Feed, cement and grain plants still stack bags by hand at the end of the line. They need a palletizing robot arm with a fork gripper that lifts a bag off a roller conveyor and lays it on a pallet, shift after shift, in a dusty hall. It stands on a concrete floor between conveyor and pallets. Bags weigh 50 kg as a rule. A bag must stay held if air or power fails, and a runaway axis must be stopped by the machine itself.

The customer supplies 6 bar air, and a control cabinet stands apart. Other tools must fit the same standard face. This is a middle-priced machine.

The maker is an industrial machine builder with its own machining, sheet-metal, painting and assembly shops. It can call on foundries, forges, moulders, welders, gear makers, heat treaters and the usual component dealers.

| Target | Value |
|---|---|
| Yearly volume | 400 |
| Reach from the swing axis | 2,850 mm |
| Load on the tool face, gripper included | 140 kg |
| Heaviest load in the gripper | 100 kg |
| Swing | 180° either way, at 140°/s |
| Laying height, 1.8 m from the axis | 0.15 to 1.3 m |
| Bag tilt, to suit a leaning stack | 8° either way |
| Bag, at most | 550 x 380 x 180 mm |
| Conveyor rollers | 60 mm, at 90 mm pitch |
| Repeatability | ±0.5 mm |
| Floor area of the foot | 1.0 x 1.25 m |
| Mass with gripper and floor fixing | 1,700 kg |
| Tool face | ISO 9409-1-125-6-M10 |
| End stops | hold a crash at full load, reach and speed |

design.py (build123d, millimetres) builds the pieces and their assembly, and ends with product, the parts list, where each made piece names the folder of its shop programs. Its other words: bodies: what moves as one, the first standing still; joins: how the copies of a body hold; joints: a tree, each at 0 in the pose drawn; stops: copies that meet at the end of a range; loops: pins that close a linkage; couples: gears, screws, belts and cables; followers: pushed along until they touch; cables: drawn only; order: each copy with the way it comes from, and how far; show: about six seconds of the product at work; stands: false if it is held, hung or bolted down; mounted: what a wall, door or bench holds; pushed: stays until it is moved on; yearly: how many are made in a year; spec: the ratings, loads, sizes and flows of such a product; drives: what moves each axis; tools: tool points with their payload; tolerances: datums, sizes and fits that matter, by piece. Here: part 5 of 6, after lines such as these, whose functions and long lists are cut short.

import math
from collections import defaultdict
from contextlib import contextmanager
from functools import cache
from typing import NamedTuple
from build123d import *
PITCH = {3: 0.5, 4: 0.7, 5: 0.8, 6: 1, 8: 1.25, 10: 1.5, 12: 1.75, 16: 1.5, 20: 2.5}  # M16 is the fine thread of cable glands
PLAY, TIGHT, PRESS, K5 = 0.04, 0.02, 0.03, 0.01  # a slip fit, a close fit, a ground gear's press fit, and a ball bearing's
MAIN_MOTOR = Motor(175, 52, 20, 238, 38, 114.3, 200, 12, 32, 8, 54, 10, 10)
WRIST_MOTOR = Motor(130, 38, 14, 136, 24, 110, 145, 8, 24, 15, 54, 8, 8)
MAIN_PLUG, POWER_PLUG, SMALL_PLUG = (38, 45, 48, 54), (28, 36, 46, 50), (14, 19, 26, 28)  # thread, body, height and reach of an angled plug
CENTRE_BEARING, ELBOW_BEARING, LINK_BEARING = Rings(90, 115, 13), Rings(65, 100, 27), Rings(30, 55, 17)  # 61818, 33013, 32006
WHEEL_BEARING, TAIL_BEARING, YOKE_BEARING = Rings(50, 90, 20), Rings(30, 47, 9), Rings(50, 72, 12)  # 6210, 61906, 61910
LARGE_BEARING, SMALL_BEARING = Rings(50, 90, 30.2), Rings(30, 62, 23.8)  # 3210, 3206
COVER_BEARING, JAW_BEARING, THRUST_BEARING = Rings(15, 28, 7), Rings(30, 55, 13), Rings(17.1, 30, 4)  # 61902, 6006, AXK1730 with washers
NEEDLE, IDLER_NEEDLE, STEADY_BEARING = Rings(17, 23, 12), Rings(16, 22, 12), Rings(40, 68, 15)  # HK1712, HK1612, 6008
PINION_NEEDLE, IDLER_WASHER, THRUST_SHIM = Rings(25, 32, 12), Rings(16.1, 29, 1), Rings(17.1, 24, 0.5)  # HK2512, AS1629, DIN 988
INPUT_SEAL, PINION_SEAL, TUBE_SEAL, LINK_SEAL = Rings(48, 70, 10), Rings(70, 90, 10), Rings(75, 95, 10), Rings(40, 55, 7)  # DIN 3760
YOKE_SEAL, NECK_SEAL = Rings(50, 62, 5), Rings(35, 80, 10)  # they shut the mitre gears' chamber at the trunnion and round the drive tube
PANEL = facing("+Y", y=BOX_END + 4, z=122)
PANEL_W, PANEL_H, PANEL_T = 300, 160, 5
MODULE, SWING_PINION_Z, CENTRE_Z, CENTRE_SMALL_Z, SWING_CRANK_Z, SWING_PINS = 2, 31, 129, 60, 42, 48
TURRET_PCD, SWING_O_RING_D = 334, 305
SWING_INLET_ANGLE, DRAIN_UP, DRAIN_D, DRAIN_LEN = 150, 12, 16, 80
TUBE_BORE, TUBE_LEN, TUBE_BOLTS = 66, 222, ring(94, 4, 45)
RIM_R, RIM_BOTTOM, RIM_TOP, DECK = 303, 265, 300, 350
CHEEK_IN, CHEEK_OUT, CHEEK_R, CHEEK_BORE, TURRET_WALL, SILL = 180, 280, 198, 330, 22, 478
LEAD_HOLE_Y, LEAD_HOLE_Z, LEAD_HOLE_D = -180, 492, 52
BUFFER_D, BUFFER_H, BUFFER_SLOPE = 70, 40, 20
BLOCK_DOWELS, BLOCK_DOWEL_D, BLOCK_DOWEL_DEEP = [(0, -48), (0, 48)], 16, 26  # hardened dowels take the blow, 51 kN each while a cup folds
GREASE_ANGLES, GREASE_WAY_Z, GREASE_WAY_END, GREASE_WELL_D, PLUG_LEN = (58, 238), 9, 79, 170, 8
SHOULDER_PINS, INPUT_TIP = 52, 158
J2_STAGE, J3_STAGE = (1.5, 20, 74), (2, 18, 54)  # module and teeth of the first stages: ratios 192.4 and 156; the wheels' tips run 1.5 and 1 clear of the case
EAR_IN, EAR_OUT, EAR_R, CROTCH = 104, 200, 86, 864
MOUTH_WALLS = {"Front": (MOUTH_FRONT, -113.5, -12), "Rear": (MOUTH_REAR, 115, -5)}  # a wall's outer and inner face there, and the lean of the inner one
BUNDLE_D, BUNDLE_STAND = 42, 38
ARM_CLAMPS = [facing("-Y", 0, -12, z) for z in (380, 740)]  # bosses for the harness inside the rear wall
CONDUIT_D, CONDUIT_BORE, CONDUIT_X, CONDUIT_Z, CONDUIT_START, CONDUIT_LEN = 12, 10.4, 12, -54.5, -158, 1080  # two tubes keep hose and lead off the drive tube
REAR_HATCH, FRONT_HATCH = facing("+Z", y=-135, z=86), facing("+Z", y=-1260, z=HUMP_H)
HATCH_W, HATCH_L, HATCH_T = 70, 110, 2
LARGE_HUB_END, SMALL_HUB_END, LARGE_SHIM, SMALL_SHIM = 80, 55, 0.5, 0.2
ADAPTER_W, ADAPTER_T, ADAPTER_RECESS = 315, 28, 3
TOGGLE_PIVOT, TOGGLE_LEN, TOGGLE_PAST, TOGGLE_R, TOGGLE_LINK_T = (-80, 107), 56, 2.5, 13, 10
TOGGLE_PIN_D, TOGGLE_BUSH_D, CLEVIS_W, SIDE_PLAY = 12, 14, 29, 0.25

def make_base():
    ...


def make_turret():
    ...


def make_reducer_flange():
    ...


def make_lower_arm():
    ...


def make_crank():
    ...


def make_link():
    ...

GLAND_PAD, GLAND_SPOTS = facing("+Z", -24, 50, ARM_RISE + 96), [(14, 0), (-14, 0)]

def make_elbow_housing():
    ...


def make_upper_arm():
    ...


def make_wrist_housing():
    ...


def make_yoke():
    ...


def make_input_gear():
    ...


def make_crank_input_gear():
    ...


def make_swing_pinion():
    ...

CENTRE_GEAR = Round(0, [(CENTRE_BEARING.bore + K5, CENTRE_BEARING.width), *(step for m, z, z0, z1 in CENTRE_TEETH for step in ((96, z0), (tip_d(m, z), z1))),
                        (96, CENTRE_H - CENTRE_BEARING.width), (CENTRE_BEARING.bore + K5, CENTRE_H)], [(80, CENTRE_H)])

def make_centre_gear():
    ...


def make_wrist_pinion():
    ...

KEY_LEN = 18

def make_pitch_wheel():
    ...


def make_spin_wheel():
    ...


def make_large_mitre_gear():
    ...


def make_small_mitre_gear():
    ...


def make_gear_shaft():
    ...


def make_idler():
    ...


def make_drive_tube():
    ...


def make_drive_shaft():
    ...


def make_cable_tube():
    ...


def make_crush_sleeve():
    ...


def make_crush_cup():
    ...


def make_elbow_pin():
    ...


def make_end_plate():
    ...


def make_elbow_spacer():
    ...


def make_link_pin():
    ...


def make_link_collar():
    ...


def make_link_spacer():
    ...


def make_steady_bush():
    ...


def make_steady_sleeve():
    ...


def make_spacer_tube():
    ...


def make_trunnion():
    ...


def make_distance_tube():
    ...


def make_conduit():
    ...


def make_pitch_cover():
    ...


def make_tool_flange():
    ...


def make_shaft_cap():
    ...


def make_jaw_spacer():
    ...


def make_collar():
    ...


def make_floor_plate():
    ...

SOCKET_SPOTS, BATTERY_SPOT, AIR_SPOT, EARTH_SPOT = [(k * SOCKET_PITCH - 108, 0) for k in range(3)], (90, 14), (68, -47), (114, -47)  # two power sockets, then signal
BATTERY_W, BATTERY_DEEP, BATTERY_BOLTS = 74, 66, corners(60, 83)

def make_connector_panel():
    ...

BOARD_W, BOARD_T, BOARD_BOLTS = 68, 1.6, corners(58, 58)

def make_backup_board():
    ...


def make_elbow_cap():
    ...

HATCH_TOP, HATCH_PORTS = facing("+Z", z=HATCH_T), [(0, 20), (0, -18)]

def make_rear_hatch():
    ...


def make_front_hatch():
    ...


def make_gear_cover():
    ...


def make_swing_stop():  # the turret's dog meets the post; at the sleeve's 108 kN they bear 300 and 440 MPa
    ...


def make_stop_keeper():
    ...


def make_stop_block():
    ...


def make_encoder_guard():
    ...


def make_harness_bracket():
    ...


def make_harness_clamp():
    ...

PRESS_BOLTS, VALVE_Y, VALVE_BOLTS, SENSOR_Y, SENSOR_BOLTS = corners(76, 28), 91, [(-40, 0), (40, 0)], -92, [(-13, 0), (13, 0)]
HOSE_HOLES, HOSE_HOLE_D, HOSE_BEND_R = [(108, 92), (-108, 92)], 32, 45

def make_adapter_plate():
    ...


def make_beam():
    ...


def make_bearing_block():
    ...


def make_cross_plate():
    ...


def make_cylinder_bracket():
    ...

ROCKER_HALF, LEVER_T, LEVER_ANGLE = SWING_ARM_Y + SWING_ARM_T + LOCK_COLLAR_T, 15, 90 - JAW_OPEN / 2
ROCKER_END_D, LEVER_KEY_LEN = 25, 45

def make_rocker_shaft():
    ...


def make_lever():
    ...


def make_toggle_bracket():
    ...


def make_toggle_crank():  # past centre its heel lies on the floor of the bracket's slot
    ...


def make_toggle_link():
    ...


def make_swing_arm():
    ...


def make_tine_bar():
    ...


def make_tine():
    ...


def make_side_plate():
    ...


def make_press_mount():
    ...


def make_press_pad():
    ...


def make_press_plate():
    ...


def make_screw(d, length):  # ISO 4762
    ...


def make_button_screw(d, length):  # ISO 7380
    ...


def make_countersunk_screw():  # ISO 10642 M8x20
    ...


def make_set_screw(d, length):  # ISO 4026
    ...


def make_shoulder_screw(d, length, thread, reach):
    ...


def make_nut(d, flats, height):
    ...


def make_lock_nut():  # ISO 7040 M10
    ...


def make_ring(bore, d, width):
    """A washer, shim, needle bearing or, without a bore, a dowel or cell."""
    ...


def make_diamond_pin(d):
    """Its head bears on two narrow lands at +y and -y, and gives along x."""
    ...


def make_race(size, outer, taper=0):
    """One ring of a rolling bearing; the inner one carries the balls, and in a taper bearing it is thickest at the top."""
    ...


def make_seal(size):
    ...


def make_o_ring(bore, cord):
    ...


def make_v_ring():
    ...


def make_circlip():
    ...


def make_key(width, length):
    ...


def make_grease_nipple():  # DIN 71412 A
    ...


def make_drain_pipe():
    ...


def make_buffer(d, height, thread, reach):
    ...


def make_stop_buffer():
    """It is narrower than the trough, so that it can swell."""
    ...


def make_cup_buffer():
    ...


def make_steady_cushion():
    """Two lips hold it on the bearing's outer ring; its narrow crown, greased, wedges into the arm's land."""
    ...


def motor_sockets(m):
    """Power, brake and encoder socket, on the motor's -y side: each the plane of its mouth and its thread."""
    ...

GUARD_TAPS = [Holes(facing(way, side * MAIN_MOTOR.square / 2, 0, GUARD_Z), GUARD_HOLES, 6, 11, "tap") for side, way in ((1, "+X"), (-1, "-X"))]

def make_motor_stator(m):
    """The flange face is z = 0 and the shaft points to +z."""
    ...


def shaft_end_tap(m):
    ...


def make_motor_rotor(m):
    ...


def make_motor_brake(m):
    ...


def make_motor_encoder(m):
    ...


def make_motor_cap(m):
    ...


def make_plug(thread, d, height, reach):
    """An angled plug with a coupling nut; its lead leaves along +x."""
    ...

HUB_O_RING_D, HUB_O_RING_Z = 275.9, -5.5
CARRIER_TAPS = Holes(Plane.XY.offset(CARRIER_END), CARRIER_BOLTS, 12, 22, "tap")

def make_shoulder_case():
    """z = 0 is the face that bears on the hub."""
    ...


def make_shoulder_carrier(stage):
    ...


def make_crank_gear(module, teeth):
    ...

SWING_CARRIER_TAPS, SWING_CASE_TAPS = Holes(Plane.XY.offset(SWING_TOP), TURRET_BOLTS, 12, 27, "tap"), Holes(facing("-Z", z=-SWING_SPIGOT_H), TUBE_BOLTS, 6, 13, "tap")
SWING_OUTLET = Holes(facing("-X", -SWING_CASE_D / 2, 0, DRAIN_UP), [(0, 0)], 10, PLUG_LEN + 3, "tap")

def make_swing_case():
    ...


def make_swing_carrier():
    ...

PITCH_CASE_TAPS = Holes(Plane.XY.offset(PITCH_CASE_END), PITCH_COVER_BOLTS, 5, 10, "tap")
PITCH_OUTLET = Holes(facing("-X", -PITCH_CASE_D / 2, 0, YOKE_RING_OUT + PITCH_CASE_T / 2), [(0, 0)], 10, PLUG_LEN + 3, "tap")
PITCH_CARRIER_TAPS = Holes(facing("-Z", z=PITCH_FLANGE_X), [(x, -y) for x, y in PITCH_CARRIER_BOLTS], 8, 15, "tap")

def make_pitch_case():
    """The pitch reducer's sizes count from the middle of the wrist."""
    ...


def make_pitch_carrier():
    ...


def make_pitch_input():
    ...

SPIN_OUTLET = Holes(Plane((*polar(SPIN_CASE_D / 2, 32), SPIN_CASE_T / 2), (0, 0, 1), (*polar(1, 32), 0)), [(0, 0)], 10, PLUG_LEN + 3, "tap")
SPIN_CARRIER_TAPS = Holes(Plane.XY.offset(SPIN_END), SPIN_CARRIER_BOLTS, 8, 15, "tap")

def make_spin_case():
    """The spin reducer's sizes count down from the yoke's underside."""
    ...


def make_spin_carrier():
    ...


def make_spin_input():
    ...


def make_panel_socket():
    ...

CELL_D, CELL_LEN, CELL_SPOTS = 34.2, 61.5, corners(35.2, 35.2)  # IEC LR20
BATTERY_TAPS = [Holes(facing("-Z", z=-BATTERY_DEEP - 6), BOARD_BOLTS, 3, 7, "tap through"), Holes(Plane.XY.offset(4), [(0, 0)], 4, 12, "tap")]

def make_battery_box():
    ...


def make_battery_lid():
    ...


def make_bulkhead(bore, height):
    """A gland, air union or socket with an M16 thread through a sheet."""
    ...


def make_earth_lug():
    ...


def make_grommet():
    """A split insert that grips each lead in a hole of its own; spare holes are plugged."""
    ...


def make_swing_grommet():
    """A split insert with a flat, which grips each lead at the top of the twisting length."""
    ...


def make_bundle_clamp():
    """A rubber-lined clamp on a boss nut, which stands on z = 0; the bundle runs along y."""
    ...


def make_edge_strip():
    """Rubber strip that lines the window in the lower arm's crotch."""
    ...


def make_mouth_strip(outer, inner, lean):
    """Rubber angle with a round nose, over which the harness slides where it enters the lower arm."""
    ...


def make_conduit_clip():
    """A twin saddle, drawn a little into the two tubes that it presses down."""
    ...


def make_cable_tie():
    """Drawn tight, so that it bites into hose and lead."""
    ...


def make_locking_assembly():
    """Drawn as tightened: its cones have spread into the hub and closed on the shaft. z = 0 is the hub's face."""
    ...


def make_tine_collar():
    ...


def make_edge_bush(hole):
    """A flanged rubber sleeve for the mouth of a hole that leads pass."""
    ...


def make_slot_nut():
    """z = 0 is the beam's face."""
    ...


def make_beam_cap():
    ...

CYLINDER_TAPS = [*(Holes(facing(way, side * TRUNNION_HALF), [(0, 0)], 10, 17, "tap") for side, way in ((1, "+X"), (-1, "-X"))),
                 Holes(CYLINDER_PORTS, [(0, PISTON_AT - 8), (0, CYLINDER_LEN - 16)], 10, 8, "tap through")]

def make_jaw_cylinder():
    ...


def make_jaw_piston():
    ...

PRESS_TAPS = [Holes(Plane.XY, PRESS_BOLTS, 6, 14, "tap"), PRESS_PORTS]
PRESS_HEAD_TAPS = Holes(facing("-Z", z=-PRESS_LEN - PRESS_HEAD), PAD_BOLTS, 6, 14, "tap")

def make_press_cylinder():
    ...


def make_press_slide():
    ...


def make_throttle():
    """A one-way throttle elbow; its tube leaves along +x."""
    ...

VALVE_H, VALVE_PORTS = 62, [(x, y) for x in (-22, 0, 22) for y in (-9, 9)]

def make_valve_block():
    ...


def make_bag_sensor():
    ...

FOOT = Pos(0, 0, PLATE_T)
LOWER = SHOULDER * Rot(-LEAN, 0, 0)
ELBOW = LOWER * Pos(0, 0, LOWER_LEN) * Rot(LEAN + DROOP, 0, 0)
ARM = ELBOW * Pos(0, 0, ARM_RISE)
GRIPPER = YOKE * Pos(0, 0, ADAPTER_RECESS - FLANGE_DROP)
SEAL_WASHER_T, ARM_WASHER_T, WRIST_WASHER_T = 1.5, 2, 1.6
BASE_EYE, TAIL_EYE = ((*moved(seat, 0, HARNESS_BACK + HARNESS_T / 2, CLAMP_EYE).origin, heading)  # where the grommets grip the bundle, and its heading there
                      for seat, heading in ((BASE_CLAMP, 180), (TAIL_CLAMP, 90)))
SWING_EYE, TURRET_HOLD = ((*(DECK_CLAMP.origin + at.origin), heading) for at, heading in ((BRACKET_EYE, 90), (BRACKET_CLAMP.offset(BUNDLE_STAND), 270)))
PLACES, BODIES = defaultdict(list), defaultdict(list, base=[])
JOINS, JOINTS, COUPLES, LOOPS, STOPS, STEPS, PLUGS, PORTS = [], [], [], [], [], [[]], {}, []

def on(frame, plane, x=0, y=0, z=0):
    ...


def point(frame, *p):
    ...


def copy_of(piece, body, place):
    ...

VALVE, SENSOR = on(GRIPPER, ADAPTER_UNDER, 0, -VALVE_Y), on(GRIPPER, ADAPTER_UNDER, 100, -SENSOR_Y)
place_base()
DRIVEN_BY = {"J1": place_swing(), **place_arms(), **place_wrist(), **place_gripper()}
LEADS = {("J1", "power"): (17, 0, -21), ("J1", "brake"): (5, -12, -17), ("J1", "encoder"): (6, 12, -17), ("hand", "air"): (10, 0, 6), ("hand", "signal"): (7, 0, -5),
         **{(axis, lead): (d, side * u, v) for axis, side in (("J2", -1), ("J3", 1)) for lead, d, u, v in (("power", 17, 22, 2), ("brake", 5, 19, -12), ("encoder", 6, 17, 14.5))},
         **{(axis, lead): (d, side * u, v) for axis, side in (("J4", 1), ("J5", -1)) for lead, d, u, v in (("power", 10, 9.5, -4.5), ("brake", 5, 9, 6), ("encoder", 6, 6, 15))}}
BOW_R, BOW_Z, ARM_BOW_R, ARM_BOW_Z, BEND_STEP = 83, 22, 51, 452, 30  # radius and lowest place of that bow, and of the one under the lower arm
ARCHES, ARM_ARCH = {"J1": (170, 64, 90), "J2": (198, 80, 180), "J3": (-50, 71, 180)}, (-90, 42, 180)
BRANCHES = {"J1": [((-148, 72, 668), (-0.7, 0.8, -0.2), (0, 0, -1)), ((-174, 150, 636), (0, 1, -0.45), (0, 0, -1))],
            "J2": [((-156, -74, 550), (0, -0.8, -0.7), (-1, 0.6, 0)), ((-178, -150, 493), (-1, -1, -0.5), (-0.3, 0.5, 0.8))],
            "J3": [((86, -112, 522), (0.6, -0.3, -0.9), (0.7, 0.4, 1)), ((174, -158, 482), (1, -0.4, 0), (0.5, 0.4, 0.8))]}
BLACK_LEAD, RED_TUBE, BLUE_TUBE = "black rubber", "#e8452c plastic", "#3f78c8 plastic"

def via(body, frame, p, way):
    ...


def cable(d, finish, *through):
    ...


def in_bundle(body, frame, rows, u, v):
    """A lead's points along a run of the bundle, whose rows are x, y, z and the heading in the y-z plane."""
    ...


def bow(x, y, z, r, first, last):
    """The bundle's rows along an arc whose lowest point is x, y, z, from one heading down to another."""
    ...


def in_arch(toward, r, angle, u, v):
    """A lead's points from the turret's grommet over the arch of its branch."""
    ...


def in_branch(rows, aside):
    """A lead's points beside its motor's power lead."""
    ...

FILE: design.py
def lay_lead(axis, lead):
    d, u, v = LEADS[axis, lead]
    side, panel = math.copysign(1, u), on(FOOT, PANEL)
    x, y = SOCKET_SPOTS[2 if lead in ("encoder", "signal") else 0 if lead == "power" and axis < "J3" else 1]
    way = [via("base", panel, (*AIR_SPOT, PANEL_T - 10) if lead == "air" else (x - 0.8 * v * (d < 12), y + 1.8 * u, PANEL_T - 18), (0, 0, -1)),
           *in_bundle("base", FOOT, [BASE_EYE, *bow(0, BOW_R, BOW_Z, BOW_R, 180, 90)], u, v), *in_bundle("turret", FOOT, [(0, 0, DECK + 10, 90)], u, v),
           *in_arch(*ARCHES.get(axis, ARM_ARCH), u, v)]
    if axis in BRANCHES:
        way += in_branch(BRANCHES[axis], {"power": 0, "brake": 14, "encoder": -14}[lead])
    if axis == "J1":
        rear = {"power": [((-166, 222, 596), (0.3, 1, -0.6)), ((-120, 275, 572), (1, 0.5, 0)), ((-81, 293, 590), (0.9, 0.4, 1))],
                "brake": [((-162, 214, 583), (0.35, 1, -0.6))],
                "encoder": [((-168, 212, 660), (0.2, 0.7, 0.8))]}
        way += [via("turret", FOOT, *row) for row in rear[lead]]
    elif axis in ("J2", "J3"):
        hole = (LEAD_HOLE_Y, LEAD_HOLE_Z - v)
        loop = {"power": [], "brake": [((360, -165, 550), (0.4, 0, 1))], "encoder": [((400, -195, 525), (1, -0.1, 0.3)), ((500, -190, 535), (1, 0.2, 0.1)), ((565, -170, 590), (0.3, -0.1, 1))]}
        rows = [((CHEEK_OUT - 35, *hole), (1, 0, 0)), ((CHEEK_OUT + 5, *hole), (1, 0, 0)), *loop[lead]]
        way += [via("turret", FOOT, (side * p[0], *p[1:]), (side * t[0], *t[1:])) for p, t in rows]
    else:
        way += in_bundle("turret", FOOT, [TURRET_HOLD, *bow(TURRET_HOLD[0], TURRET_HOLD[1] - ARM_BOW_R, ARM_BOW_Z, ARM_BOW_R, 240, 120), (-12, -195, 540, 95)], u, v)
        way += in_bundle("lower arm", LOWER, [(-25, 15, 40, 105), *((*seat.offset(BUNDLE_STAND).origin, 90) for seat in ARM_CLAMPS), (0, -35, CROTCH, 70)], u, v)
        way += in_bundle("upper arm", ELBOW, [(-5, 0, -108, 5), (-15, 210, -88, 12), TAIL_EYE, (0, 390, 150, 90)], u, v)
    if axis == "hand":
        k = lead == "signal"
        gland, top = on(ELBOW, GLAND_PAD, *GLAND_SPOTS[k]), on(ARM, FRONT_HATCH, *HATCH_PORTS[k])
        way += [via("upper arm", gland, *row) for row in (((2, 230, 30), (0, -1, 0.15)), ((0, 40, 48), (0, -1, 0)), ((0, 0, 8), (0, 0, -1)), ((0, 0, -28), (0, 0, -1)))]
        side = -1 if k else 1  # they pass either side of the drive tube, and run through the conduits under it
        conduit = [((side * CONDUIT_X, y, CONDUIT_Z), (0, -1, 0)) for y in (CONDUIT_START + 5, CONDUIT_START - CONDUIT_LEN - 5)]
        rows = [((20 - 62 * k, 4, 22), (0.5 - 0.6 * k, -1, -0.3)), ((side * 42, -70, -4), (0, -1, -0.9)), *conduit, ((side * 44, -1292, -5), (0, 0, 1)),
                ((side * 15, -1260 - 24 * k, 52), (-0.6 * side, 0.7 - 0.5 * k, 1))]
        way += [via("upper arm", ARM, *row) for row in rows] + [via("upper arm", top, (0, 0, HATCH_T - 10), (0, 0, 1))]
    else:
        if axis in ("J4", "J5") and lead == "brake":
            way.append(via("upper arm", ELBOW, (side * 24, 300, 262), (0, -1, 0.3)))
        way.append(via("turret" if axis < "J4" else "upper arm", PLUGS[axis, lead], (0, 0, 0), (-1, 0, 0)))
    cable(d, BLACK_LEAD, *way)


def lay_panel_leads():
    panel, (x, y) = on(FOOT, PANEL), BATTERY_SPOT
    board = PANEL_T - BATTERY_DEEP - 6 - BOARD_T
    cable(3, BLACK_LEAD, *(via("base", panel, *row) for row in (((x - BATTERY_W / 2, y + 14, -45), (-1, 0, -2)), ((x - 40, y + 14, board - 24), (1, 0, 0)), ((x - 28, y + 14, board), (0, 0, 1)))))
    cable(4, BLACK_LEAD, *(via("base", panel, *row) for row in (((x - 26, y - 14, board), (0, 0, -1)), ((45, -24, board - 24), (-1, -1, 0)), ((SOCKET_SPOTS[2][0], -46, PANEL_T - 18), (0, 0, 1)))))
    cable(4, "#7fb52a plastic", *(via("base", panel, *row) for row in (((EARTH_SPOT[0] - 19, EARTH_SPOT[1], -3.7), (-1, 0, 0)), ((79, -51, -22), (-0.2, -0.2, -1)), ((25, -56, -55), (-1, 0, 0)),
                                                                       ((SOCKET_SPOTS[1][0], -50, PANEL_T - 18), (0, 0, 1)))))


def slack_bow(over):
    """Past the last tie, hose and lead lie in a bow behind the spin reducer, one over the other, and go down the far hole; the bow pays out as J5 winds them round the wrist."""
    (x, y), r = HOSE_HOLES[1], HOSE_BEND_R + over
    rows = [((91, 107, 15), (-0.75, 0.5, -0.35)), ((28, 198, 8), (-0.7, 0.7, 0)), ((-28, 226, 18), (-1, 0, 0.25))]
    turn = [((x, y + 2 + HOSE_BEND_R - r * math.sin(a), r * math.cos(a)), (0, -math.cos(a), -math.sin(a))) for a in map(math.radians, (0, 45, 90))]
    return [((*p[:2], p[2] + over), way) for p, way in rows] + turn + [((x, y + 2 - over, 8 - ADAPTER_T), (0, 0, -1))]


def lay_gripper_leads():
    """Hose and signal lead arch from the upper arm to the gripper; tubes hang from the valves to the cylinders."""
    hatch = on(ARM, FRONT_HATCH, z=HATCH_T)
    ties = [("upper arm", on(hatch, Plane((90, -92, 200), (0, 0, -1), (0.75, -0.66, 0)))), ("wrist", on(GRIPPER, Plane((255, 193, 350), (-1, 1, 0), (0.1, 0.1, -1)))),
            ("hand", on(GRIPPER, Plane((190, 124, 88), (0, 2, -1), (-0.7, -0.3, -0.6)))), ("hand", on(GRIPPER, Plane((132, 100, 42), (-1, 0, 1), (-0.7, -0.2, -0.7))))]
    for d, finish, port, height, inward, coil, end in (
            (12, RED_TUBE, HATCH_PORTS[0], 24, -3.5, [], [*slack_bow(0), ((-32, VALVE_Y, -ADAPTER_T - 45), (1, 0, 0))]),
            (7, BLACK_LEAD, HATCH_PORTS[1], 42, 6, [((160, 122, 45), (0, 0.2, -1)), ((210, 130, 8), (1, 0, 0)), ((262, 124, 50), (0, -0.2, 1)), ((205, 105, 90), (-1, -0.1, 0))],
             [*slack_bow(10), ((-46, VALVE_Y - 12, -ADAPTER_T - 20), (1, 0, 0))])):
        *arch, foot = (via(body, tie, (inward, 0, 0), (0, 0, 1)) for body, tie in ties)
        cable(d, finish, via("upper arm", hatch, (*port, height), (0, 0, 1)), *arch, *(via("hand", GRIPPER, *row) for row in coil), foot, *(via("hand", GRIPPER, *row) for row in end))
    STEPS[-1] += [{"put": [copy_of("Cable tie", body, tie)], "in_place": "tied"} for body, tie in ties]
    hanging = [[((164, 70, -100), (1, 0, 0)), ((320, 70, -106), (1, 0, -0.3)), ((395, 40, -160), (0, -1, -0.1))],
               [((164, 88, -100), (1, 0, 0)), ((295, 92, -104), (1, 0, -0.3)), ((335, 88, -165), (0.1, -0.1, -1)), ((400, 50, -212), (1, -0.5, 0)), ((462, 8, -135), (0, -0.2, 1))]]
    for k, (body, port) in enumerate(PORTS):
        side = (1, -1, 0)[k // 2]
        loop = [via("hand", GRIPPER, (side * p[0], *p[1:]), (side * t[0], *t[1:])) for p, t in hanging[k % 2] if side]
        cable(8, (RED_TUBE, BLUE_TUBE)[k % 2], via("hand", VALVE, (*VALVE_PORTS[(3, 2, 1, 0, 5, 4)[k]], VALVE_H), (0, 0, 1)), *loop, via(body, port, (0, 0, 0), (-1, 0, 0)))
    past_toggle = [((80, -64), (-1, 0.2)), ((58, -38), (0, 1)), ((58, 40), (0, 1)), ((64, 64), (0, 1))]
    cable(4, BLACK_LEAD, via("hand", SENSOR, (0, -10, 20), (0, -1, 0)), *(via("hand", GRIPPER, (*p, -ADAPTER_T - 20), (*t, 0)) for p, t in past_toggle),
          via("hand", VALVE, (46, 14, 18), (-1, 0, 0)))


# Supplies and drivers. The controller stands in a cabinet of its own and feeds the three panel sockets, which hold six modules each.
#   283 V DC link, from 200 V three-phase, 12 kVA: one servo amplifier channel a motor. J1, J2, J3: 100 A peak, 4 x 10 mm2, a 100 A module a phase;
#     J1 and J2 fill the first socket, J3 half of the second. J4, J5: 40 A peak, 4 x 2.5 mm2, a three-pole 40 A module each in the second socket.
#     The cabinet's stop button drops the two main contactors and the brake supply.
#   90 V DC, 2 A: the amplifier's brake outputs, through a 12-pole module in the second socket; one two-core lead to each spring-applied brake.
#   5 V DC, 2 A: the amplifier's serial encoder inputs, through the signal socket; one screened lead to each absolute encoder.
#   6 V DC, 1 mA: four D cells and the backup board, on the signal socket's backup pins, keep the five encoders' counts with the power off.
#   24 V DC, 1 A: the controller's hand inputs and outputs, through the signal socket and the hand socket to the valve terminal and the bag sensor.
#   Air, 6 bar: from the panel's union to the union on the upper arm and the valve terminal. Earth: from the sockets' frames to the panel's earth screw.
for axis_and_lead in LEADS:
    lay_lead(*axis_and_lead)
lay_panel_leads()
lay_gripper_leads()


def copies(name, piece):
    return [place * piece for place in PLACES[name]]


if __name__ == "__main__":
    assembly = Compound(children=[
        *copies("Floor plate", make_floor_plate()),  # Floor plate
        *copies("Base", make_base()),  # Base
        *copies("Swing stop", make_swing_stop()),  # Swing stop
        *copies("Stop keeper", make_stop_keeper()),  # Stop keeper
        *copies("Crush sleeve", make_crush_sleeve()),  # Crush sleeve
        *copies("Connector panel", make_connector_panel()),  # Connector panel
        *copies("Backup board", make_backup_board()),  # Backup board
        *copies("Cable tube", make_cable_tube()),  # Cable tube
        *copies("Centre gear", make_centre_gear()),  # Centre gear
        *copies("Swing pinion", make_swing_pinion()),  # Swing pinion
        *copies("Turret", make_turret()),  # Turret
        *copies("Encoder guard", make_encoder_guard()),  # Encoder guard
        *copies("Harness bracket", make_harness_bracket()),  # Harness bracket
        *copies("Harness clamp", make_harness_clamp()),  # Harness clamp
        *copies("Stop block", make_stop_block()),  # Stop block
        *copies("Crush cup", make_crush_cup()),  # Crush cup
        *copies("Reducer flange", make_reducer_flange()),  # Reducer flange
        *copies("Input gear", make_input_gear()),  # Input gear
        *copies("Crank input gear", make_crank_input_gear()),  # Crank input gear
        *copies("Lower arm", make_lower_arm()),  # Lower arm
        *copies("Crank", make_crank()),  # Crank
        *copies("Link", make_link()),  # Link
        *copies("Link pin", make_link_pin()),  # Link pin
        *copies("Link collar", make_link_collar()),  # Link collar
        *copies("Link spacer", make_link_spacer()),  # Link spacer
        *copies("Elbow housing", make_elbow_housing()),  # Elbow housing
        *copies("Elbow pin", make_elbow_pin()),  # Elbow pin
        *copies("Elbow spacer", make_elbow_spacer()),  # Elbow spacer
        *copies("End plate", make_end_plate()),  # End plate
        *copies("Elbow cap", make_elbow_cap()),  # Elbow cap
        *copies("Upper arm", make_upper_arm()),  # Upper arm
        *copies("Conduit", make_conduit()),  # Conduit
        *copies("Rear hatch", make_rear_hatch()),  # Rear hatch
        *copies("Front hatch", make_front_hatch()),  # Front hatch
        *copies("Wrist pinion", make_wrist_pinion()),  # Wrist pinion
        *copies("Pitch wheel", make_pitch_wheel()),  # Pitch wheel
        *copies("Spin wheel", make_spin_wheel()),  # Spin wheel
        *copies("Drive tube", make_drive_tube()),  # Drive tube
        *copies("Drive shaft", make_drive_shaft()),  # Drive shaft
        *copies("Steady bush", make_steady_bush()),  # Steady bush
        *copies("Distance tube", make_distance_tube()),  # Distance tube
        *copies("Steady sleeve", make_steady_sleeve()),  # Steady sleeve
        *copies("Spacer tube", make_spacer_tube()),  # Spacer tube
        *copies("Wrist housing", make_wrist_housing()),  # Wrist housing
        *copies("Large mitre gear", make_large_mitre_gear()),  # Large mitre gear
        *copies("Small mitre gear", make_small_mitre_gear()),  # Small mitre gear
        *copies("Yoke", make_yoke()),  # Yoke
        *copies("Trunnion", make_trunnion()),  # Trunnion
        *copies("Gear shaft", make_gear_shaft()),  # Gear shaft
        *copies("Idler", make_idler()),  # Idler
        *copies("Gear cover", make_gear_cover()),  # Gear cover
        *copies("Pitch cover", make_pitch_cover()),  # Pitch cover
        *copies("Tool flange", make_tool_flange()),  # Tool flange
        *copies("Adapter plate", make_adapter_plate()),  # Adapter plate
        *copies("Beam", make_beam()),  # Beam
        *copies("Bearing block", make_bearing_block()),  # Bearing block
        *copies("Cross plate", make_cross_plate()),  # Cross plate
        *copies("Cylinder bracket", make_cylinder_bracket()),  # Cylinder bracket
        *copies("Rocker shaft", make_rocker_shaft()),  # Rocker shaft
        *copies("Lever", make_lever()),  # Lever
        *copies("Toggle bracket", make_toggle_bracket()),  # Toggle bracket
        *copies("Toggle crank", make_toggle_crank()),  # Toggle crank
        *copies("Toggle link", make_toggle_link()),  # Toggle link
        *copies("Collar", make_collar()),  # Collar
        *copies("Jaw spacer", make_jaw_spacer()),  # Jaw spacer
        *copies("Shaft cap", make_shaft_cap()),  # Shaft cap
        *copies("Swing arm", make_swing_arm()),  # Swing arm
        *copies("Tine bar", make_tine_bar()),  # Tine bar
        *copies("Tine", make_tine()),  # Tine
        *copies("Side plate", make_side_plate()),  # Side plate
        *copies("Press mount", make_press_mount()),  # Press mount
        *copies("Press pad", make_press_pad()),  # Press pad
        *copies("Press plate", make_press_plate()),  # Press plate
        *copies("Main motor stator", make_motor_stator(MAIN_MOTOR)),  # Main motor stator
        *copies("Main motor rotor", make_motor_rotor(MAIN_MOTOR)),  # Main motor rotor
        *copies("Main motor brake", make_motor_brake(MAIN_MOTOR)),  # Main motor brake
        *copies("Main motor encoder", make_motor_encoder(MAIN_MOTOR)),  # Main motor encoder
        *copies("Main motor cap", make_motor_cap(MAIN_MOTOR)),  # Main motor cap
        *copies("Wrist motor stator", make_motor_stator(WRIST_MOTOR)),  # Wrist motor stator
        *copies("Wrist motor rotor", make_motor_rotor(WRIST_MOTOR)),  # Wrist motor rotor
        *copies("Wrist motor brake", make_motor_brake(WRIST_MOTOR)),  # Wrist motor brake
        *copies("Wrist motor encoder", make_motor_encoder(WRIST_MOTOR)),  # Wrist motor encoder
        *copies("Wrist motor cap", make_motor_cap(WRIST_MOTOR)),  # Wrist motor cap
        *copies("Centre bearing inner", make_race(CENTRE_BEARING, False)),  # Centre bearing inner
        *copies("Centre bearing outer", make_race(CENTRE_BEARING, True)),  # Centre bearing outer
        *copies("Elbow bearing inner", make_race(ELBOW_BEARING, False, 0.2)),  # Elbow bearing inner
        *copies("Elbow bearing outer", make_race(ELBOW_BEARING, True, 0.2)),  # Elbow bearing outer
        *copies("Link bearing inner", make_race(LINK_BEARING, False, 0.2)),  # Link bearing inner
        *copies("Link bearing outer", make_race(LINK_BEARING, True, 0.2)),  # Link bearing outer
        *copies("Wheel bearing inner", make_race(WHEEL_BEARING, False)),  # Wheel bearing inner
        *copies("Wheel bearing outer", make_race(WHEEL_BEARING, True)),  # Wheel bearing outer
        *copies("Tail bearing inner", make_race(TAIL_BEARING, False)),  # Tail bearing inner
        *copies("Tail bearing outer", make_race(TAIL_BEARING, True)),  # Tail bearing outer
        *copies("Yoke bearing inner", make_race(YOKE_BEARING, False)),  # Yoke bearing inner
        *copies("Yoke bearing outer", make_race(YOKE_BEARING, True)),  # Yoke bearing outer
        *copies("Large mitre bearing inner", make_race(LARGE_BEARING, False)),  # Large mitre bearing inner
        *copies("Large mitre bearing outer", make_race(LARGE_BEARING, True)),  # Large mitre bearing outer
        *copies("Small mitre bearing inner", make_race(SMALL_BEARING, False)),  # Small mitre bearing inner
        *copies("Small mitre bearing outer", make_race(SMALL_BEARING, True)),  # Small mitre bearing outer
        *copies("Steady bearing inner", make_race(STEADY_BEARING, False)),  # Steady bearing inner
        *copies("Steady bearing outer", make_race(STEADY_BEARING, True)),  # Steady bearing outer
        *copies("Cover bearing inner", make_race(COVER_BEARING, False)),  # Cover bearing inner
        *copies("Cover bearing outer", make_race(COVER_BEARING, True)),  # Cover bearing outer
        *copies("Jaw bearing inner", make_race(JAW_BEARING, False)),  # Jaw bearing inner
        *copies("Jaw bearing outer", make_race(JAW_BEARING, True)),  # Jaw bearing outer
        *copies("Swing reducer case", make_swing_case()),  # Swing reducer case
        *copies("Swing reducer carrier", make_swing_carrier()),  # Swing reducer carrier
        *copies("Swing reducer gear", make_crank_gear(MODULE, SWING_CRANK_Z)),  # Swing reducer gear
        *copies("Shoulder reducer case", make_shoulder_case()),  # Shoulder reducer case
        *copies("Shoulder reducer carrier", make_shoulder_carrier(J2_STAGE)),  # Shoulder reducer carrier
        *copies("Shoulder reducer gear", make_crank_gear(*J2_STAGE[::2])),  # Shoulder reducer gear
        *copies("Crank reducer case", make_shoulder_case()),  # Crank reducer case
        *copies("Crank reducer carrier", make_shoulder_carrier(J3_STAGE)),  # Crank reducer carrier
        *copies("Crank reducer gear", make_crank_gear(*J3_STAGE[::2])),  # Crank reducer gear
        *copies("Pitch reducer case", make_pitch_case()),  # Pitch reducer case
        *copies("Pitch reducer carrier", make_pitch_carrier()),  # Pitch reducer carrier
        *copies("Pitch reducer input", make_pitch_input()),  # Pitch reducer input
        *copies("Spin reducer case", make_spin_case()),  # Spin reducer case
        *copies("Spin reducer carrier", make_spin_carrier()),  # Spin reducer carrier
        *copies("Spin reducer input", make_spin_input()),  # Spin reducer input
        *copies("Main plug", make_plug(*MAIN_PLUG)),  # Main plug
        *copies("Power plug", make_plug(*POWER_PLUG)),  # Power plug
        *copies("Small plug", make_plug(*SMALL_PLUG)),  # Small plug
        *copies("Needle bearing", make_ring(*NEEDLE)),  # Needle bearing
        *copies("Idler needle bearing", make_ring(*IDLER_NEEDLE)),  # Idler needle bearing
        *copies("Pinion bearing", make_ring(*PINION_NEEDLE)),  # Pinion bearing
        *copies("Idler washer", make_ring(*IDLER_WASHER)),  # Idler washer
        *copies("Thrust bearing", make_ring(*THRUST_BEARING)),  # Thrust bearing
        *copies("Thrust shim", make_ring(*THRUST_SHIM)),  # Thrust shim
        *copies("Large shim", make_ring(LARGE_BEARING.bore + 0.1, LARGE_BEARING.bore + 12, LARGE_SHIM)),  # Large shim
        *copies("Small shim", make_ring(SMALL_BEARING.bore + 0.1, SMALL_BEARING.bore + 10, SMALL_SHIM)),  # Small shim
        *copies("Circlip", make_circlip()),  # Circlip
        *copies("Key 8x45", make_key(8, LEVER_KEY_LEN)),  # Key 8x45
        *copies("Key 5x18", make_key(5, KEY_LEN)),  # Key 5x18
        *copies("Key 6x18", make_key(6, KEY_LEN)),  # Key 6x18
        *copies("Idler pin", make_ring(0, IDLER_NEEDLE.bore - K5, 30)),  # Idler pin
        *copies("Clevis pin", make_shoulder_screw(TOGGLE_PIN_D, 50, 10, 16)),  # Clevis pin
        *copies("Clevis nut", make_lock_nut()),  # Clevis nut
        *copies("Toggle pin", make_shoulder_screw(TOGGLE_PIN_D, 40, 10, 16)),  # Toggle pin
        *copies("Lever pin", make_ring(0, TOGGLE_PIN_D, 24)),  # Lever pin
        *copies("Toggle bush 10", make_ring(TOGGLE_PIN_D + PLAY, TOGGLE_BUSH_D + PRESS, TOGGLE_LINK_T)),  # Toggle bush 10
        *copies("Toggle bush 15", make_ring(TOGGLE_PIN_D + PLAY, TOGGLE_BUSH_D + PRESS, LEVER_T)),  # Toggle bush 15
        *copies("Locking assembly", make_locking_assembly()),  # Locking assembly
        *copies("Wrist washer", make_ring(8.4, 15, WRIST_WASHER_T)),  # Wrist washer
        *copies("Arm washer", make_ring(13, 20, ARM_WASHER_T)),  # Arm washer
        *copies("Seal washer 10", make_ring(10.7, 16, SEAL_WASHER_T)),  # Seal washer 10
        *copies("Steady cushion", make_steady_cushion()),  # Steady cushion
        *copies("Tube bush", make_edge_bush(TUBE_BORE)),  # Tube bush
        *copies("Cheek bush", make_edge_bush(LEAD_HOLE_D)),  # Cheek bush
        *copies("Way plug", make_set_screw(12, PLUG_LEN)),  # Way plug
        *copies("Dowel 8", make_ring(0, 8, 20)),  # Dowel 8
        *copies("Dowel 10", make_ring(0, 10, 24)),  # Dowel 10
        *copies("Dowel 12", make_ring(0, 12, 50)),  # Dowel 12
        *copies("Dowel 16", make_ring(0, BLOCK_DOWEL_D, 50)),  # Dowel 16
        *copies("Diamond pin 6", make_diamond_pin(6)),  # Diamond pin 6
        *copies("Diamond pin 8", make_diamond_pin(8)),  # Diamond pin 8
        *copies("Diamond pin 10", make_diamond_pin(10)),  # Diamond pin 10
        *copies("Shaft seal 35", make_seal(NECK_SEAL)),  # Shaft seal 35
        *copies("Shaft seal 40", make_seal(LINK_SEAL)),  # Shaft seal 40
        *copies("Shaft seal 48", make_seal(INPUT_SEAL)),  # Shaft seal 48
        *copies("Shaft seal 50", make_seal(YOKE_SEAL)),  # Shaft seal 50
        *copies("Shaft seal 70", make_seal(PINION_SEAL)),  # Shaft seal 70
        *copies("Shaft seal 75", make_seal(TUBE_SEAL)),  # Shaft seal 75
        *copies("V-ring", make_v_ring()),  # V-ring
        *copies("Motor O-ring", make_o_ring(106, 3.55)),  # Motor O-ring
        *copies("Tube O-ring", make_o_ring(78, 2.62)),  # Tube O-ring
        *copies("Swing O-ring", make_o_ring(SWING_O_RING_D, 2.62)),  # Swing O-ring
        *copies("Hub O-ring", make_o_ring(HUB_O_RING_D, 2.62)),  # Hub O-ring
        *copies("Carrier O-ring", make_o_ring(177.5, 2.62)),  # Carrier O-ring
        *copies("Grommet", make_grommet()),  # Grommet
        *copies("Swing grommet", make_swing_grommet()),  # Swing grommet
        *copies("Bundle clamp", make_bundle_clamp()),  # Bundle clamp
        *copies("Clamp screw, thread lock", make_button_screw(8, 16)),  # Clamp screw, thread lock
        *copies("Edge strip", make_edge_strip()),  # Edge strip
        *copies("Front mouth strip", make_mouth_strip(*MOUTH_WALLS["Front"])),  # Front mouth strip
        *copies("Rear mouth strip", make_mouth_strip(*MOUTH_WALLS["Rear"])),  # Rear mouth strip
        *copies("Conduit clip", make_conduit_clip()),  # Conduit clip
        *copies("Cable tie", make_cable_tie()),  # Cable tie
        *copies("Arm buffer", make_buffer(BUFFER_D, BUFFER_H, 10, 16)),  # Arm buffer
        *copies("Stop buffer", make_stop_buffer()),  # Stop buffer
        *copies("Cup buffer", make_cup_buffer()),  # Cup buffer
        *copies("Grease nipple", make_grease_nipple()),  # Grease nipple
        *copies("Drain pipe", make_drain_pipe()),  # Drain pipe

        *copies("Vent plug", make_set_screw(10, PLUG_LEN)),  # Vent plug
        *copies("Trunnion screw", make_shoulder_screw(12, 6, 10, 16)),  # Trunnion screw
        *copies("Panel socket", make_panel_socket()),  # Panel socket
        *copies("Battery box", make_battery_box()),  # Battery box
        *copies("Battery lid", make_battery_lid()),  # Battery lid
        *copies("Cell", make_ring(0, CELL_D, CELL_LEN)),  # Cell
        *copies("Air union", make_bulkhead(12, 24)),  # Air union
        *copies("Hand socket", make_bulkhead(7.2, 42)),  # Hand socket
        *copies("Hose gland", make_bulkhead(10.2, 8)),  # Hose gland
        *copies("Lead gland", make_bulkhead(7.2, 8)),  # Lead gland
        *copies("Bulkhead nut", make_nut(16, 20, 4)),  # Bulkhead nut
        *copies("Slot nut", make_slot_nut()),  # Slot nut
        *copies("Beam cap", make_beam_cap()),  # Beam cap
        *copies("Jaw cylinder", make_jaw_cylinder()),  # Jaw cylinder
        *copies("Jaw piston", make_jaw_piston()),  # Jaw piston
        *copies("Press cylinder", make_press_cylinder()),  # Press cylinder
        *copies("Press slide", make_press_slide()),  # Press slide
        *copies("Throttle", make_throttle()),  # Throttle
        *copies("Valve block", make_valve_block()),  # Valve block
        *copies("Bag sensor", make_bag_sensor()),  # Bag sensor
        *copies("Earth stud", make_screw(6, 16)),  # Earth stud
        *copies("Earth lock washer", make_ring(6.4, 11, 0.7)),  # Earth lock washer
        *copies("Earth lug", make_earth_lug()),  # Earth lug
        *copies("Earth nut", make_nut(6, 10, 5.2)),  # Earth nut
        *copies("Foot washer", make_ring(21, 37, 3)),  # Foot washer
        *copies("Tine nut", make_nut(12, 18, 10.8)),  # Tine nut
        *copies("Tine collar", make_tine_collar()),  # Tine collar
        *copies("Collar screw", make_set_screw(6, 8)),  # Collar screw
        *copies("Stud nut", make_nut(8, 13, 6.8)),  # Stud nut
        *copies("Tine screw", make_set_screw(8, 8)),  # Tine screw
        *copies("Set screw", make_set_screw(8, 12)),  # Set screw
        *copies("Button screw M5x8", make_button_screw(5, 8)),  # Button screw M5x8
        *copies("Button screw M5x10", make_button_screw(5, 10)),  # Button screw M5x10
        *copies("Button screw M6x10", make_button_screw(6, 10)),  # Button screw M6x10
        *copies("Button screw M6x30", make_button_screw(6, 30)),  # Button screw M6x30
        *copies("Button screw M8x50", make_button_screw(8, 50)),  # Button screw M8x50
        *copies("Button screw M10x30", make_button_screw(10, 30)),  # Button screw M10x30
        *copies("Countersunk screw M8x20", make_countersunk_screw()),  # Countersunk screw M8x20
        *copies("Screw M3x8", make_screw(3, 8)),  # Screw M3x8
        *copies("Screw M4x10", make_screw(4, 10)),  # Screw M4x10
        *copies("Screw M4x12", make_screw(4, 12)),  # Screw M4x12
        *copies("Screw M5x20", make_screw(5, 20)),  # Screw M5x20
        *copies("Screw M5x35", make_screw(5, 35)),  # Screw M5x35
        *copies("Screw M6x12", make_screw(6, 12)),  # Screw M6x12
        *copies("Screw M6x16", make_screw(6, 16)),  # Screw M6x16
        *copies("Screw M6x20", make_screw(6, 20)),  # Screw M6x20
        *copies("Screw M6x110", make_screw(6, 110)),  # Screw M6x110
        *copies("Screw M8x22", make_screw(8, 22)),  # Screw M8x22
        *copies("Screw M8x25", make_screw(8, 25)),  # Screw M8x25
        *copies("Screw M8x30", make_screw(8, 30)),  # Screw M8x30
        *copies("Screw M8x35", make_screw(8, 35)),  # Screw M8x35
        *copies("Screw M8x40", make_screw(8, 40)),  # Screw M8x40
        *copies("Screw M8x50", make_screw(8, 50)),  # Screw M8x50
        *copies("Screw M10x30", make_screw(10, 30)),  # Screw M10x30
        *copies("Screw M10x40", make_screw(10, 40)),  # Screw M10x40
        *copies("Screw M10x90", make_screw(10, 90)),  # Screw M10x90
        *copies("Screw M10x120", make_screw(10, 120)),  # Screw M10x120
        *copies("Screw M12x35", make_screw(12, 35)),  # Screw M12x35
        *copies("Screw M12x40", make_screw(12, 40)),  # Screw M12x40
        *copies("Screw M12x50", make_screw(12, 50)),  # Screw M12x50
        *copies("Screw M12x55", make_screw(12, 55)),  # Screw M12x55
        *copies("Screw M12x70", make_screw(12, 70)),  # Screw M12x70
        *copies("Screw M12x90", make_screw(12, 90)),  # Screw M12x90
        *copies("Screw M12x100", make_screw(12, 100)),  # Screw M12x100
        *copies("Screw M20x70", make_screw(20, 70)),  # Screw M20x70
    ])


YELLOW, DARK, RED, BLACK = "#e6c619 paint", "#26272b paint", "#a01830 paint", "#17171a paint"
IRON, CAST_ALU, ALU, GEAR_STEEL = "ductile iron", "aluminium A356", "aluminium 6061-T6", "case-hardening steel 16MnCr5"
MILD, SHEET, C45, ALLOY, STAINLESS = "mild steel S235", "steel DC01", "steel C45", "alloy steel 42CrMo4", "stainless steel 304"


def made(folder, material, finish):
    return {"folder": folder, "material": material, "finish": finish}


def bought(name, finish, material, grams=None, threads=(), **more):
    return {"bought": name, "finish": finish, "material": material, **({"grams": grams} if grams else {}), **({"threads": list(threads)} if threads else {}), **more}


def tapped(*rows):
    return [{"male": False, "d": h.d, "pitch": PITCH[h.d], "from": point(h.at.location, *p, 0), "to": point(h.at.location, *p, -h.depth)} for h in rows for p in h.spots]


def thread(male, d, z0, z1, pitch=None, at=Plane.XY):
    return {"male": male, "d": d, "pitch": pitch or PITCH[d], "from": point(at.location, 0, 0, z0), "to": point(at.location, 0, 0, z1)}


def socket_threads(m, *leads):
    return [thread(True, motor_sockets(m)[lead][1], 0, -10, 1, motor_sockets(m)[lead][0]) for lead in leads]


def motor_pieces(size, m, name, grams):
    return {f"{size} motor stator": bought(name, BLACK, "steel", grams[0], socket_threads(m, "power", "brake") + (tapped(*GUARD_TAPS) if m is MAIN_MOTOR else [])),
            f"{size} motor rotor": bought(name, "steel", "steel", grams[1], tapped(shaft_end_tap(m))),
            f"{size} motor brake": bought(name, "zinc steel", "steel", grams[2]),
            f"{size} motor encoder": bought(name, "black plastic", "PBT-GF30", grams[3]),
            f"{size} motor cap": bought(name, "#b0203a plastic", "PBT-GF30", grams[4], socket_threads(m, "encoder"))}


def shoulder_reducer_pieces(piece, name):
    return {f"{piece} case": bought(name, "blackened steel", "steel", 16000), f"{piece} carrier": bought(name, "steel", "steel", 36500, tapped(CARRIER_TAPS)),
            f"{piece} gear": bought(name, "steel", "steel", 1550)}


def bearing_pieces(piece, name):
    return {f"{piece} {race}": bought(name, "steel", "bearing steel 100Cr6") for race in ("inner", "outer")}


SWING_REDUCER = "hollow cycloidal reducer 320C with main bearings, 3136 N m"
SHOULDER_REDUCER, CRANK_REDUCER = (f"cycloidal reducer 500N with main bearings, {SHOULDER_PINS * wheel / pinion:g}:1, 4900 N m" for _, pinion, wheel in (J2_STAGE, J3_STAGE))
PITCH_REDUCER = "cycloidal reducer 120:1 with main bearings, 784 N m"
SPIN_REDUCER = "flat cycloidal reducer 41:1 with main bearing, 400 N m"
JAW_CYLINDER = "pneumatic cylinder 63 x 60, double acting, with rod clevis"
PRESS_CYLINDER = "guided pneumatic cylinder 32 x 100, double acting"
BATTERY_BOX = "panel battery holder for 4 D cells, 6 V"
RUBBER, POLYURETHANE, BULKHEAD_THREAD = ("black rubber", "rubber NBR"), ("black rubber", "TPU"), [thread(True, 16, 0, -10, 1.5)]

# Torque at the joint: motor (30 or 8 N m rated) x ratio (140, 192, 156, 142 and 49) x 0.85, within what the reducer bears.
# The parallelogram shares the load: within the controller's limits, weight and payload ask up to 4450 of J2, 3680 of J3 and 460 of J4.
# A swing at full speed and full reach, with the load on the tines, asks 1560 of J4.
RATINGS = {"J1": (3100, 7800, 140), "J2": (4900, 12000, 115), "J3": (4000, 10500, 135), "J4": (784, 1960, 135), "J5": (330, 800, 420)}

product = {
    "name": "Five-axis palletizing robot with fork gripper",
    "yearly": 400,
    "pieces": {
        "Floor plate": made("floor_plate", MILD, "#55565a paint"),
        "Base": made("base", IRON, DARK),
        "Swing stop": made("swing_stop", ALLOY, "blackened steel"),
        "Stop keeper": made("stop_keeper", MILD, DARK),
        "Connector panel": made("connector_panel", MILD, DARK),
        "Backup board": made("backup_board", "FR4", "green plastic"),
        "Cable tube": made("cable_tube", C45, "steel"),
        "Centre gear": made("centre_gear", GEAR_STEEL, "steel"),
        "Swing pinion": made("swing_pinion", GEAR_STEEL, "steel"),
        "Turret": made("turret", IRON, YELLOW),
        "Encoder guard": made("encoder_guard", SHEET, BLACK),
        "Harness bracket": made("harness_bracket", MILD, BLACK),
        "Harness clamp": made("harness_clamp", SHEET, BLACK),
        "Stop block": made("stop_block", ALLOY, YELLOW),
        "Reducer flange": made("reducer_flange", IRON, YELLOW),
        "Input gear": made("input_gear", GEAR_STEEL, "steel"),
        "Crank input gear": made("crank_input_gear", GEAR_STEEL, "steel"),
        "Lower arm": made("lower_arm", IRON, YELLOW),
        "Crank": made("crank", IRON, YELLOW),
        "Link": made("link", IRON, YELLOW),
        "Link pin": made("link_pin", ALLOY, "blackened steel"),
        "Link collar": made("link_collar", ALLOY, "blackened steel"),
        "Link spacer": made("link_spacer", ALLOY, "steel"),
        "Elbow housing": made("elbow_housing", IRON, YELLOW),
        "Elbow pin": made("elbow_pin", ALLOY, "steel"),
        "Elbow spacer": made("elbow_spacer", ALLOY, "blackened steel"),
        "End plate": made("end_plate", C45, "steel"),
        "Elbow cap": made("elbow_cap", SHEET, BLACK),
        "Upper arm": made("upper_arm", CAST_ALU, YELLOW),
        "Conduit": made("conduit", STAINLESS, "stainless steel"),
        "Rear hatch": made("rear_hatch", SHEET, "#8a8c90 paint"),
        "Front hatch": made("front_hatch", SHEET, YELLOW),
        "Wrist pinion": made("wrist_pinion", GEAR_STEEL, "steel"),
        "Pitch wheel": made("pitch_wheel", GEAR_STEEL, "steel"),
        "Spin wheel": made("spin_wheel", GEAR_STEEL, "steel"),
        "Drive tube": made("drive_tube", C45, "steel"),
        "Drive shaft": made("drive_shaft", C45, "steel"),
        "Steady bush": made("steady_bush", "sintered bronze", "bronze"),
        "Distance tube": made("distance_tube", MILD, "steel"),
        "Steady sleeve": made("steady_sleeve", C45, "steel"),
        "Spacer tube": made("spacer_tube", ALU, "aluminium"),
        "Wrist housing": made("wrist_housing", CAST_ALU, YELLOW),
        "Large mitre gear": made("large_mitre_gear", GEAR_STEEL, "steel"),
        "Small mitre gear": made("small_mitre_gear", GEAR_STEEL, "steel"),
        "Yoke": made("yoke", CAST_ALU, YELLOW),
        "Trunnion": made("trunnion", ALLOY, "blackened steel"),
        "Gear shaft": made("gear_shaft", GEAR_STEEL, "steel"),
        "Idler": made("idler", GEAR_STEEL, "steel"),
        "Gear cover": made("gear_cover", ALU, YELLOW),
        "Pitch cover": made("pitch_cover", ALU, YELLOW),
        "Tool flange": made("tool_flange", C45, "blackened steel"),
        "Adapter plate": made("adapter_plate", ALU, "aluminium"),
        "Beam": made("beam", "aluminium 6063-T6", "aluminium"),
        "Bearing block": made("bearing_block", ALU, "aluminium"),
        "Cross plate": made("cross_plate", ALU, RED),
        "Cylinder bracket": made("cylinder_bracket", MILD, "zinc steel"),
        "Rocker shaft": made("rocker_shaft", C45, "chrome"),
        "Lever": made("lever", MILD, "blackened steel"),
        "Collar": made("collar", ALU, RED),
        "Jaw spacer": made("jaw_spacer", ALU, "aluminium"),
        "Shaft cap": made("shaft_cap", C45, "blackened steel"),
        "Swing arm": made("swing_arm", ALU, RED),
        "Tine bar": made("tine_bar", ALU, "aluminium"),
        "Tine": made("tine", STAINLESS, "stainless steel"),
        "Side plate": made("side_plate", STAINLESS, "stainless steel"),
        "Press mount": made("press_mount", ALU, "aluminium"),
        "Press pad": made("press_pad", ALU, BLACK),
        "Press plate": made("press_plate", STAINLESS, "stainless steel"),
        "Toggle bracket": made("toggle_bracket", MILD, "blackened steel"),
        "Toggle crank": made("toggle_crank", MILD, "blackened steel"),
        "Toggle link": made("toggle_link", MILD, "blackened steel"),
        "Crush sleeve": made("crush_sleeve", MILD, "blackened steel"),
        "Crush cup": made("crush_cup", MILD, "blackened steel"),
        **motor_pieces("Main", MAIN_MOTOR, "AC servo motor 5.5 kW, 30 N m, 4000 rpm, with thermal protector, 90 V brake and absolute encoder", (17500, 8500, 3400, 200, 400)),
        **motor_pieces("Wrist", WRIST_MOTOR, "AC servo motor 2.5 kW, 8 N m, 4000 rpm, with shaft seal, thermal protector, 90 V brake and absolute encoder", (5200, 2400, 1500, 150, 150)),
        **bearing_pieces("Centre bearing", "ball bearing 61818"),
        **bearing_pieces("Elbow bearing", "taper roller bearing 33013"),
        **bearing_pieces("Link bearing", "taper roller bearing 32006"),
        **bearing_pieces("Wheel bearing", "ball bearing 6210-2RS"),
        **bearing_pieces("Tail bearing", "ball bearing 61906"),
        **bearing_pieces("Yoke bearing", "ball bearing 61910-2RS"),
        **bearing_pieces("Large mitre bearing", "double-row angular ball bearing 3210-2RS"),
        **bearing_pieces("Small mitre bearing", "double-row angular ball bearing 3206"),
        **bearing_pieces("Steady bearing", "ball bearing 6008-2RS"),
        **bearing_pieces("Cover bearing", "ball bearing 61902"),
        **bearing_pieces("Jaw bearing", "ball bearing 6006-2RS"),
        "Swing reducer case": bought(SWING_REDUCER, "blackened steel", "steel", 34000, tapped(SWING_CASE_TAPS, SWING_OUTLET)),
        "Swing reducer carrier": bought(SWING_REDUCER, "steel", "steel", 42000, tapped(SWING_CARRIER_TAPS)),
        "Swing reducer gear": bought(SWING_REDUCER, "steel", "steel", 1200),
        **shoulder_reducer_pieces("Shoulder reducer", SHOULDER_REDUCER),
        **shoulder_reducer_pieces("Crank reducer", CRANK_REDUCER),
        "Pitch reducer case": bought(PITCH_REDUCER, "blackened steel", "steel", 3900, tapped(PITCH_CASE_TAPS, PITCH_OUTLET)),
        "Pitch reducer carrier": bought(PITCH_REDUCER, "blackened steel", "steel", 5400, tapped(PITCH_CARRIER_TAPS)),
        "Pitch reducer input": bought(PITCH_REDUCER, "steel", "steel", 900),
        "Spin reducer case": bought(SPIN_REDUCER, "blackened steel", "steel", 4100, tapped(SPIN_OUTLET)),
        "Spin reducer carrier": bought(SPIN_REDUCER, "blackened steel", "steel", 5200, tapped(SPIN_CARRIER_TAPS)),
        "Spin reducer input": bought(SPIN_REDUCER, "steel", "steel", 330),
        "Main plug": bought("angled power plug, size 24-10, keyed, two contacts a phase, 146 A", BLACK, "aluminium", 260, [thread(False, MAIN_PLUG[0], 0, -9, 1)]),
        "Power plug": bought("angled power plug, 4 poles, keyed, 46 A", BLACK, "aluminium", 160, [thread(False, POWER_PLUG[0], 0, -9, 1)]),
        "Small plug": bought("angled plug for brake or encoder, keyed", BLACK, "aluminium", 30, [thread(False, SMALL_PLUG[0], 0, -9, 1)]),
        "Needle bearing": bought("needle bearing HK1712", "steel", "steel", 18),
        "Idler needle bearing": bought("needle bearing HK1612", "steel", "steel", 12),
        "Pinion bearing": bought("needle bearing HK2512", "steel", "steel", 20),
        "Idler washer": bought("hardened thrust washer AS1629", "steel", "bearing steel 100Cr6"),
        "Thrust bearing": bought("needle thrust bearing AXK1730 with two washers", "steel", "steel", 12),
        "Thrust shim": bought("shim washer DIN 988 17 x 24 x 0.5", "steel", "steel"),
        "Large shim": bought("shim washer DIN 988 50 x 62 x 0.5", "steel", "steel"),
        "Small shim": bought("shim washer 30 x 40 x 0.2", "steel", "steel"),
        "Circlip": bought("circlip DIN 472 62 x 2", "blackened steel", "spring steel", flexible=True),
        "Key 8x45": bought("parallel key DIN 6885 A 8 x 7 x 45", "steel", "steel"),
        "Key 5x18": bought("parallel key DIN 6885 A 5 x 5 x 18", "steel", "steel"),
        "Key 6x18": bought("parallel key DIN 6885 A 6 x 6 x 18", "steel", "steel"),
        "Idler pin": bought("hardened pin 16 h6 x 30", "steel", "bearing steel 100Cr6"),
        "Clevis pin": bought("shoulder screw ISO 7379 12 x 50", "blackened steel", "steel", threads=[thread(True, 10, -50, -66)]),
        "Clevis nut": {"bought": "ISO7040 M10"},
        "Toggle pin": bought("shoulder screw ISO 7379 12 x 40", "blackened steel", "steel", threads=[thread(True, 10, -40, -56)]),
        "Lever pin": bought("hardened dowel pin ISO 8734 12 x 24", "steel", "bearing steel 100Cr6"),
        "Toggle bush 10": bought("PTFE-lined wrapped bush ISO 3547 12 x 14 x 10", "bronze", "phosphor bronze"),
        "Toggle bush 15": bought("PTFE-lined wrapped bush ISO 3547 12 x 14 x 15", "bronze", "phosphor bronze"),
        "Locking assembly": bought("conical clamping set 25 x 34, slit, 380 N m", "blackened steel", "steel"),
        "Wrist washer": bought("hardened washer ISO 7092 8.4 x 15 x 1.6", "blackened steel", "steel"),
        "Arm washer": bought("hardened washer ISO 7092 13 x 20 x 2", "blackened steel", "steel"),
        "Seal washer 10": bought("bonded sealing washer 10.7 x 16 x 1.5", "zinc steel", "steel"),
        "Steady cushion": bought("rubber cushion ring with two lips, 60 Shore A, for a 68 x 15 bearing", *RUBBER),
        "Tube bush": bought("open grommet for a 66 hole", *RUBBER),
        "Cheek bush": bought("open grommet for a 52 hole", *RUBBER),
        "Way plug": bought("taper plug M12, with thread sealant", YELLOW, "steel", threads=[thread(True, 12, 0, -PLUG_LEN)]),
        "Dowel 8": {"bought": "ISO2338 8x20"},
        "Dowel 10": {"bought": "ISO2338 10x24"},
        "Dowel 12": {"bought": "ISO2338 12x50"},
        "Dowel 16": bought("hardened dowel pin ISO 8734 16 x 50", "steel", "bearing steel 100Cr6"),
        "Diamond pin 6": bought("hardened diamond locating pin 6 x 16", "steel", "bearing steel 100Cr6"),
        "Diamond pin 8": bought("hardened diamond locating pin 8 x 20", "steel", "bearing steel 100Cr6"),
        "Diamond pin 10": bought("hardened diamond locating pin 10 x 24", "steel", "bearing steel 100Cr6"),
        "Shaft seal 35": bought("shaft seal DIN 3760 35 x 80 x 10, FKM", "black rubber", "rubber FKM"),
        "Shaft seal 40": bought("shaft seal DIN 3760 40 x 55 x 7", *RUBBER),
        "Shaft seal 48": bought("shaft seal DIN 3760 48 x 70 x 10, FKM", "black rubber", "rubber FKM"),
        "Shaft seal 50": bought("shaft seal DIN 3760 50 x 62 x 5", *RUBBER),
        "Shaft seal 70": bought("shaft seal DIN 3760 70 x 90 x 10, FKM", "black rubber", "rubber FKM"),
        "Shaft seal 75": bought("shaft seal DIN 3760 75 x 95 x 10", *RUBBER),
        "V-ring": bought("V-ring dust seal 325", *RUBBER),
        "Motor O-ring": bought("O-ring 106 x 3.55", *RUBBER),
        "Tube O-ring": bought("O-ring 78 x 2.62", *RUBBER),
        "Swing O-ring": bought("O-ring 305 x 2.62", *RUBBER),
        "Hub O-ring": bought("O-ring 273 x 2.62", *RUBBER),
        "Carrier O-ring": bought("O-ring 177.5 x 2.62", *RUBBER),
        "Grommet": bought("split multi-lead grommet for a 72 hole", *RUBBER),
        "Swing grommet": bought("split multi-lead grommet for a 72 D-hole in 5 sheet", *RUBBER),
        "Bundle clamp": bought("rubber-lined pipe clamp 42 with M8 boss nut", "zinc steel", "steel", 90, [thread(False, 8, 0, 13)]),
        "Clamp screw, thread lock": {"bought": "ISO7380 M8x16", "finish": "blackened steel"},
        "Edge strip": bought("edge protection strip 21 x 3, 350 long", *RUBBER),
        **{f"{wall} mouth strip": bought("edge protection angle 24 x 14 x 4, 110 long", *RUBBER) for wall in MOUTH_WALLS},
        "Conduit clip": bought("twin saddle clip for two 12 tubes", "zinc steel", "spring steel"),
        "Cable tie": bought("cable tie 4.8 wide", "white plastic", "PA6"),
        "Arm buffer": bought("polyurethane buffer 70 x 40, 90 Shore A, 45 kN, 0.8 kJ in a crash, with M10 stud", *POLYURETHANE, 260, [thread(True, 10, 0, -16)]),
        "Stop buffer": bought("polyurethane buffer disc 36 x 8, 90 Shore A", *POLYURETHANE),
        "Cup buffer": bought("polyurethane plug-in buffer 26 x 5, 90 Shore A", *POLYURETHANE),
        "Grease nipple": bought("grease nipple DIN 71412 A M10", "zinc steel", "steel", threads=[thread(True, 10, 0, -6)]),
        "Drain pipe": bought("grease port extension M10 x 80", "blackened steel", "steel", threads=[thread(True, 10, 0, -PLUG_LEN), thread(False, 10, DRAIN_LEN, DRAIN_LEN - PLUG_LEN - 3)]),
        "Vent plug": bought("taper plug M10, with thread sealant", "blackened steel", "steel", threads=[thread(True, 10, 0, -PLUG_LEN)]),
        "Trunnion screw": bought("short shoulder screw 12 x 6", "blackened steel", "steel", threads=[thread(True, 10, -6, -22)]),
        "Panel socket": bought("heavy-duty panel connector, size 24 B, modular, keyed, 690 V 100 A", "#8a8c90 paint", "aluminium", 420),
        "Battery box": bought(BATTERY_BOX, "black plastic", "ABS", 120, tapped(*BATTERY_TAPS)),
        "Battery lid": bought("lid of the battery holder", "black plastic", "ABS", 25),
        "Cell": bought("alkaline cell LR20 1.5 V", "nickel", "steel", 140),
        "Air union": bought("bulkhead push-in union for 10 and 12 hose", "nickel", "brass", 45, BULKHEAD_THREAD),
        "Hand socket": bought("panel socket with plug, 12 poles, 24 V", BLACK, "aluminium", 40, BULKHEAD_THREAD),
        "Hose gland": bought("cable gland M16 for 10", "black plastic", "PA6", 5, BULKHEAD_THREAD),
        "Lead gland": bought("cable gland M16 for 7", "black plastic", "PA6", 5, BULKHEAD_THREAD),
        "Bulkhead nut": bought("lock nut M16 x 1.5", "nickel", "brass", threads=[thread(False, 16, 0, 4, 1.5)]),
        "Slot nut": bought("T-slot nut M8, slot 10", "zinc steel", "steel", threads=[thread(False, 8, -1, -11.3)]),
        "Beam cap": bought("end cap for 45 x 90 profile", "black plastic", "PA6", 18),
        "Jaw cylinder": bought(JAW_CYLINDER, "aluminium", "aluminium", 1050, tapped(*CYLINDER_TAPS)),
        "Jaw piston": bought(JAW_CYLINDER, "chrome", "steel", 620),
        "Press cylinder": bought(PRESS_CYLINDER, "aluminium", "aluminium", 1600, tapped(*PRESS_TAPS)),
        "Press slide": bought(PRESS_CYLINDER, "aluminium", "steel", 1100, tapped(PRESS_HEAD_TAPS)),
        "Throttle": bought("one-way throttle elbow, meter-out, for 8 tube", "nickel", "brass", 40, [thread(True, 10, 0, -7)]),
        "Valve block": bought("valve terminal with three 5/2 double-solenoid valves, a non-return inlet and sensor inputs, 24 V 6 W", "#c8c8c4 paint", "aluminium", 480),
        "Bag sensor": bought("optical proximity sensor 24 V", "black plastic", "ABS", 30),
        "Earth stud": {"bought": "ISO4762 M6x16"},
        "Earth lock washer": bought("toothed lock washer DIN 6798 A 6.4", "zinc steel", "spring steel"),
        "Earth lug": bought("ring cable lug M6, 6 mm2", "tin", "copper"),
        "Earth nut": {"bought": "ISO4032 M6"},
        "Foot washer": {"bought": "ISO7089 M20"},
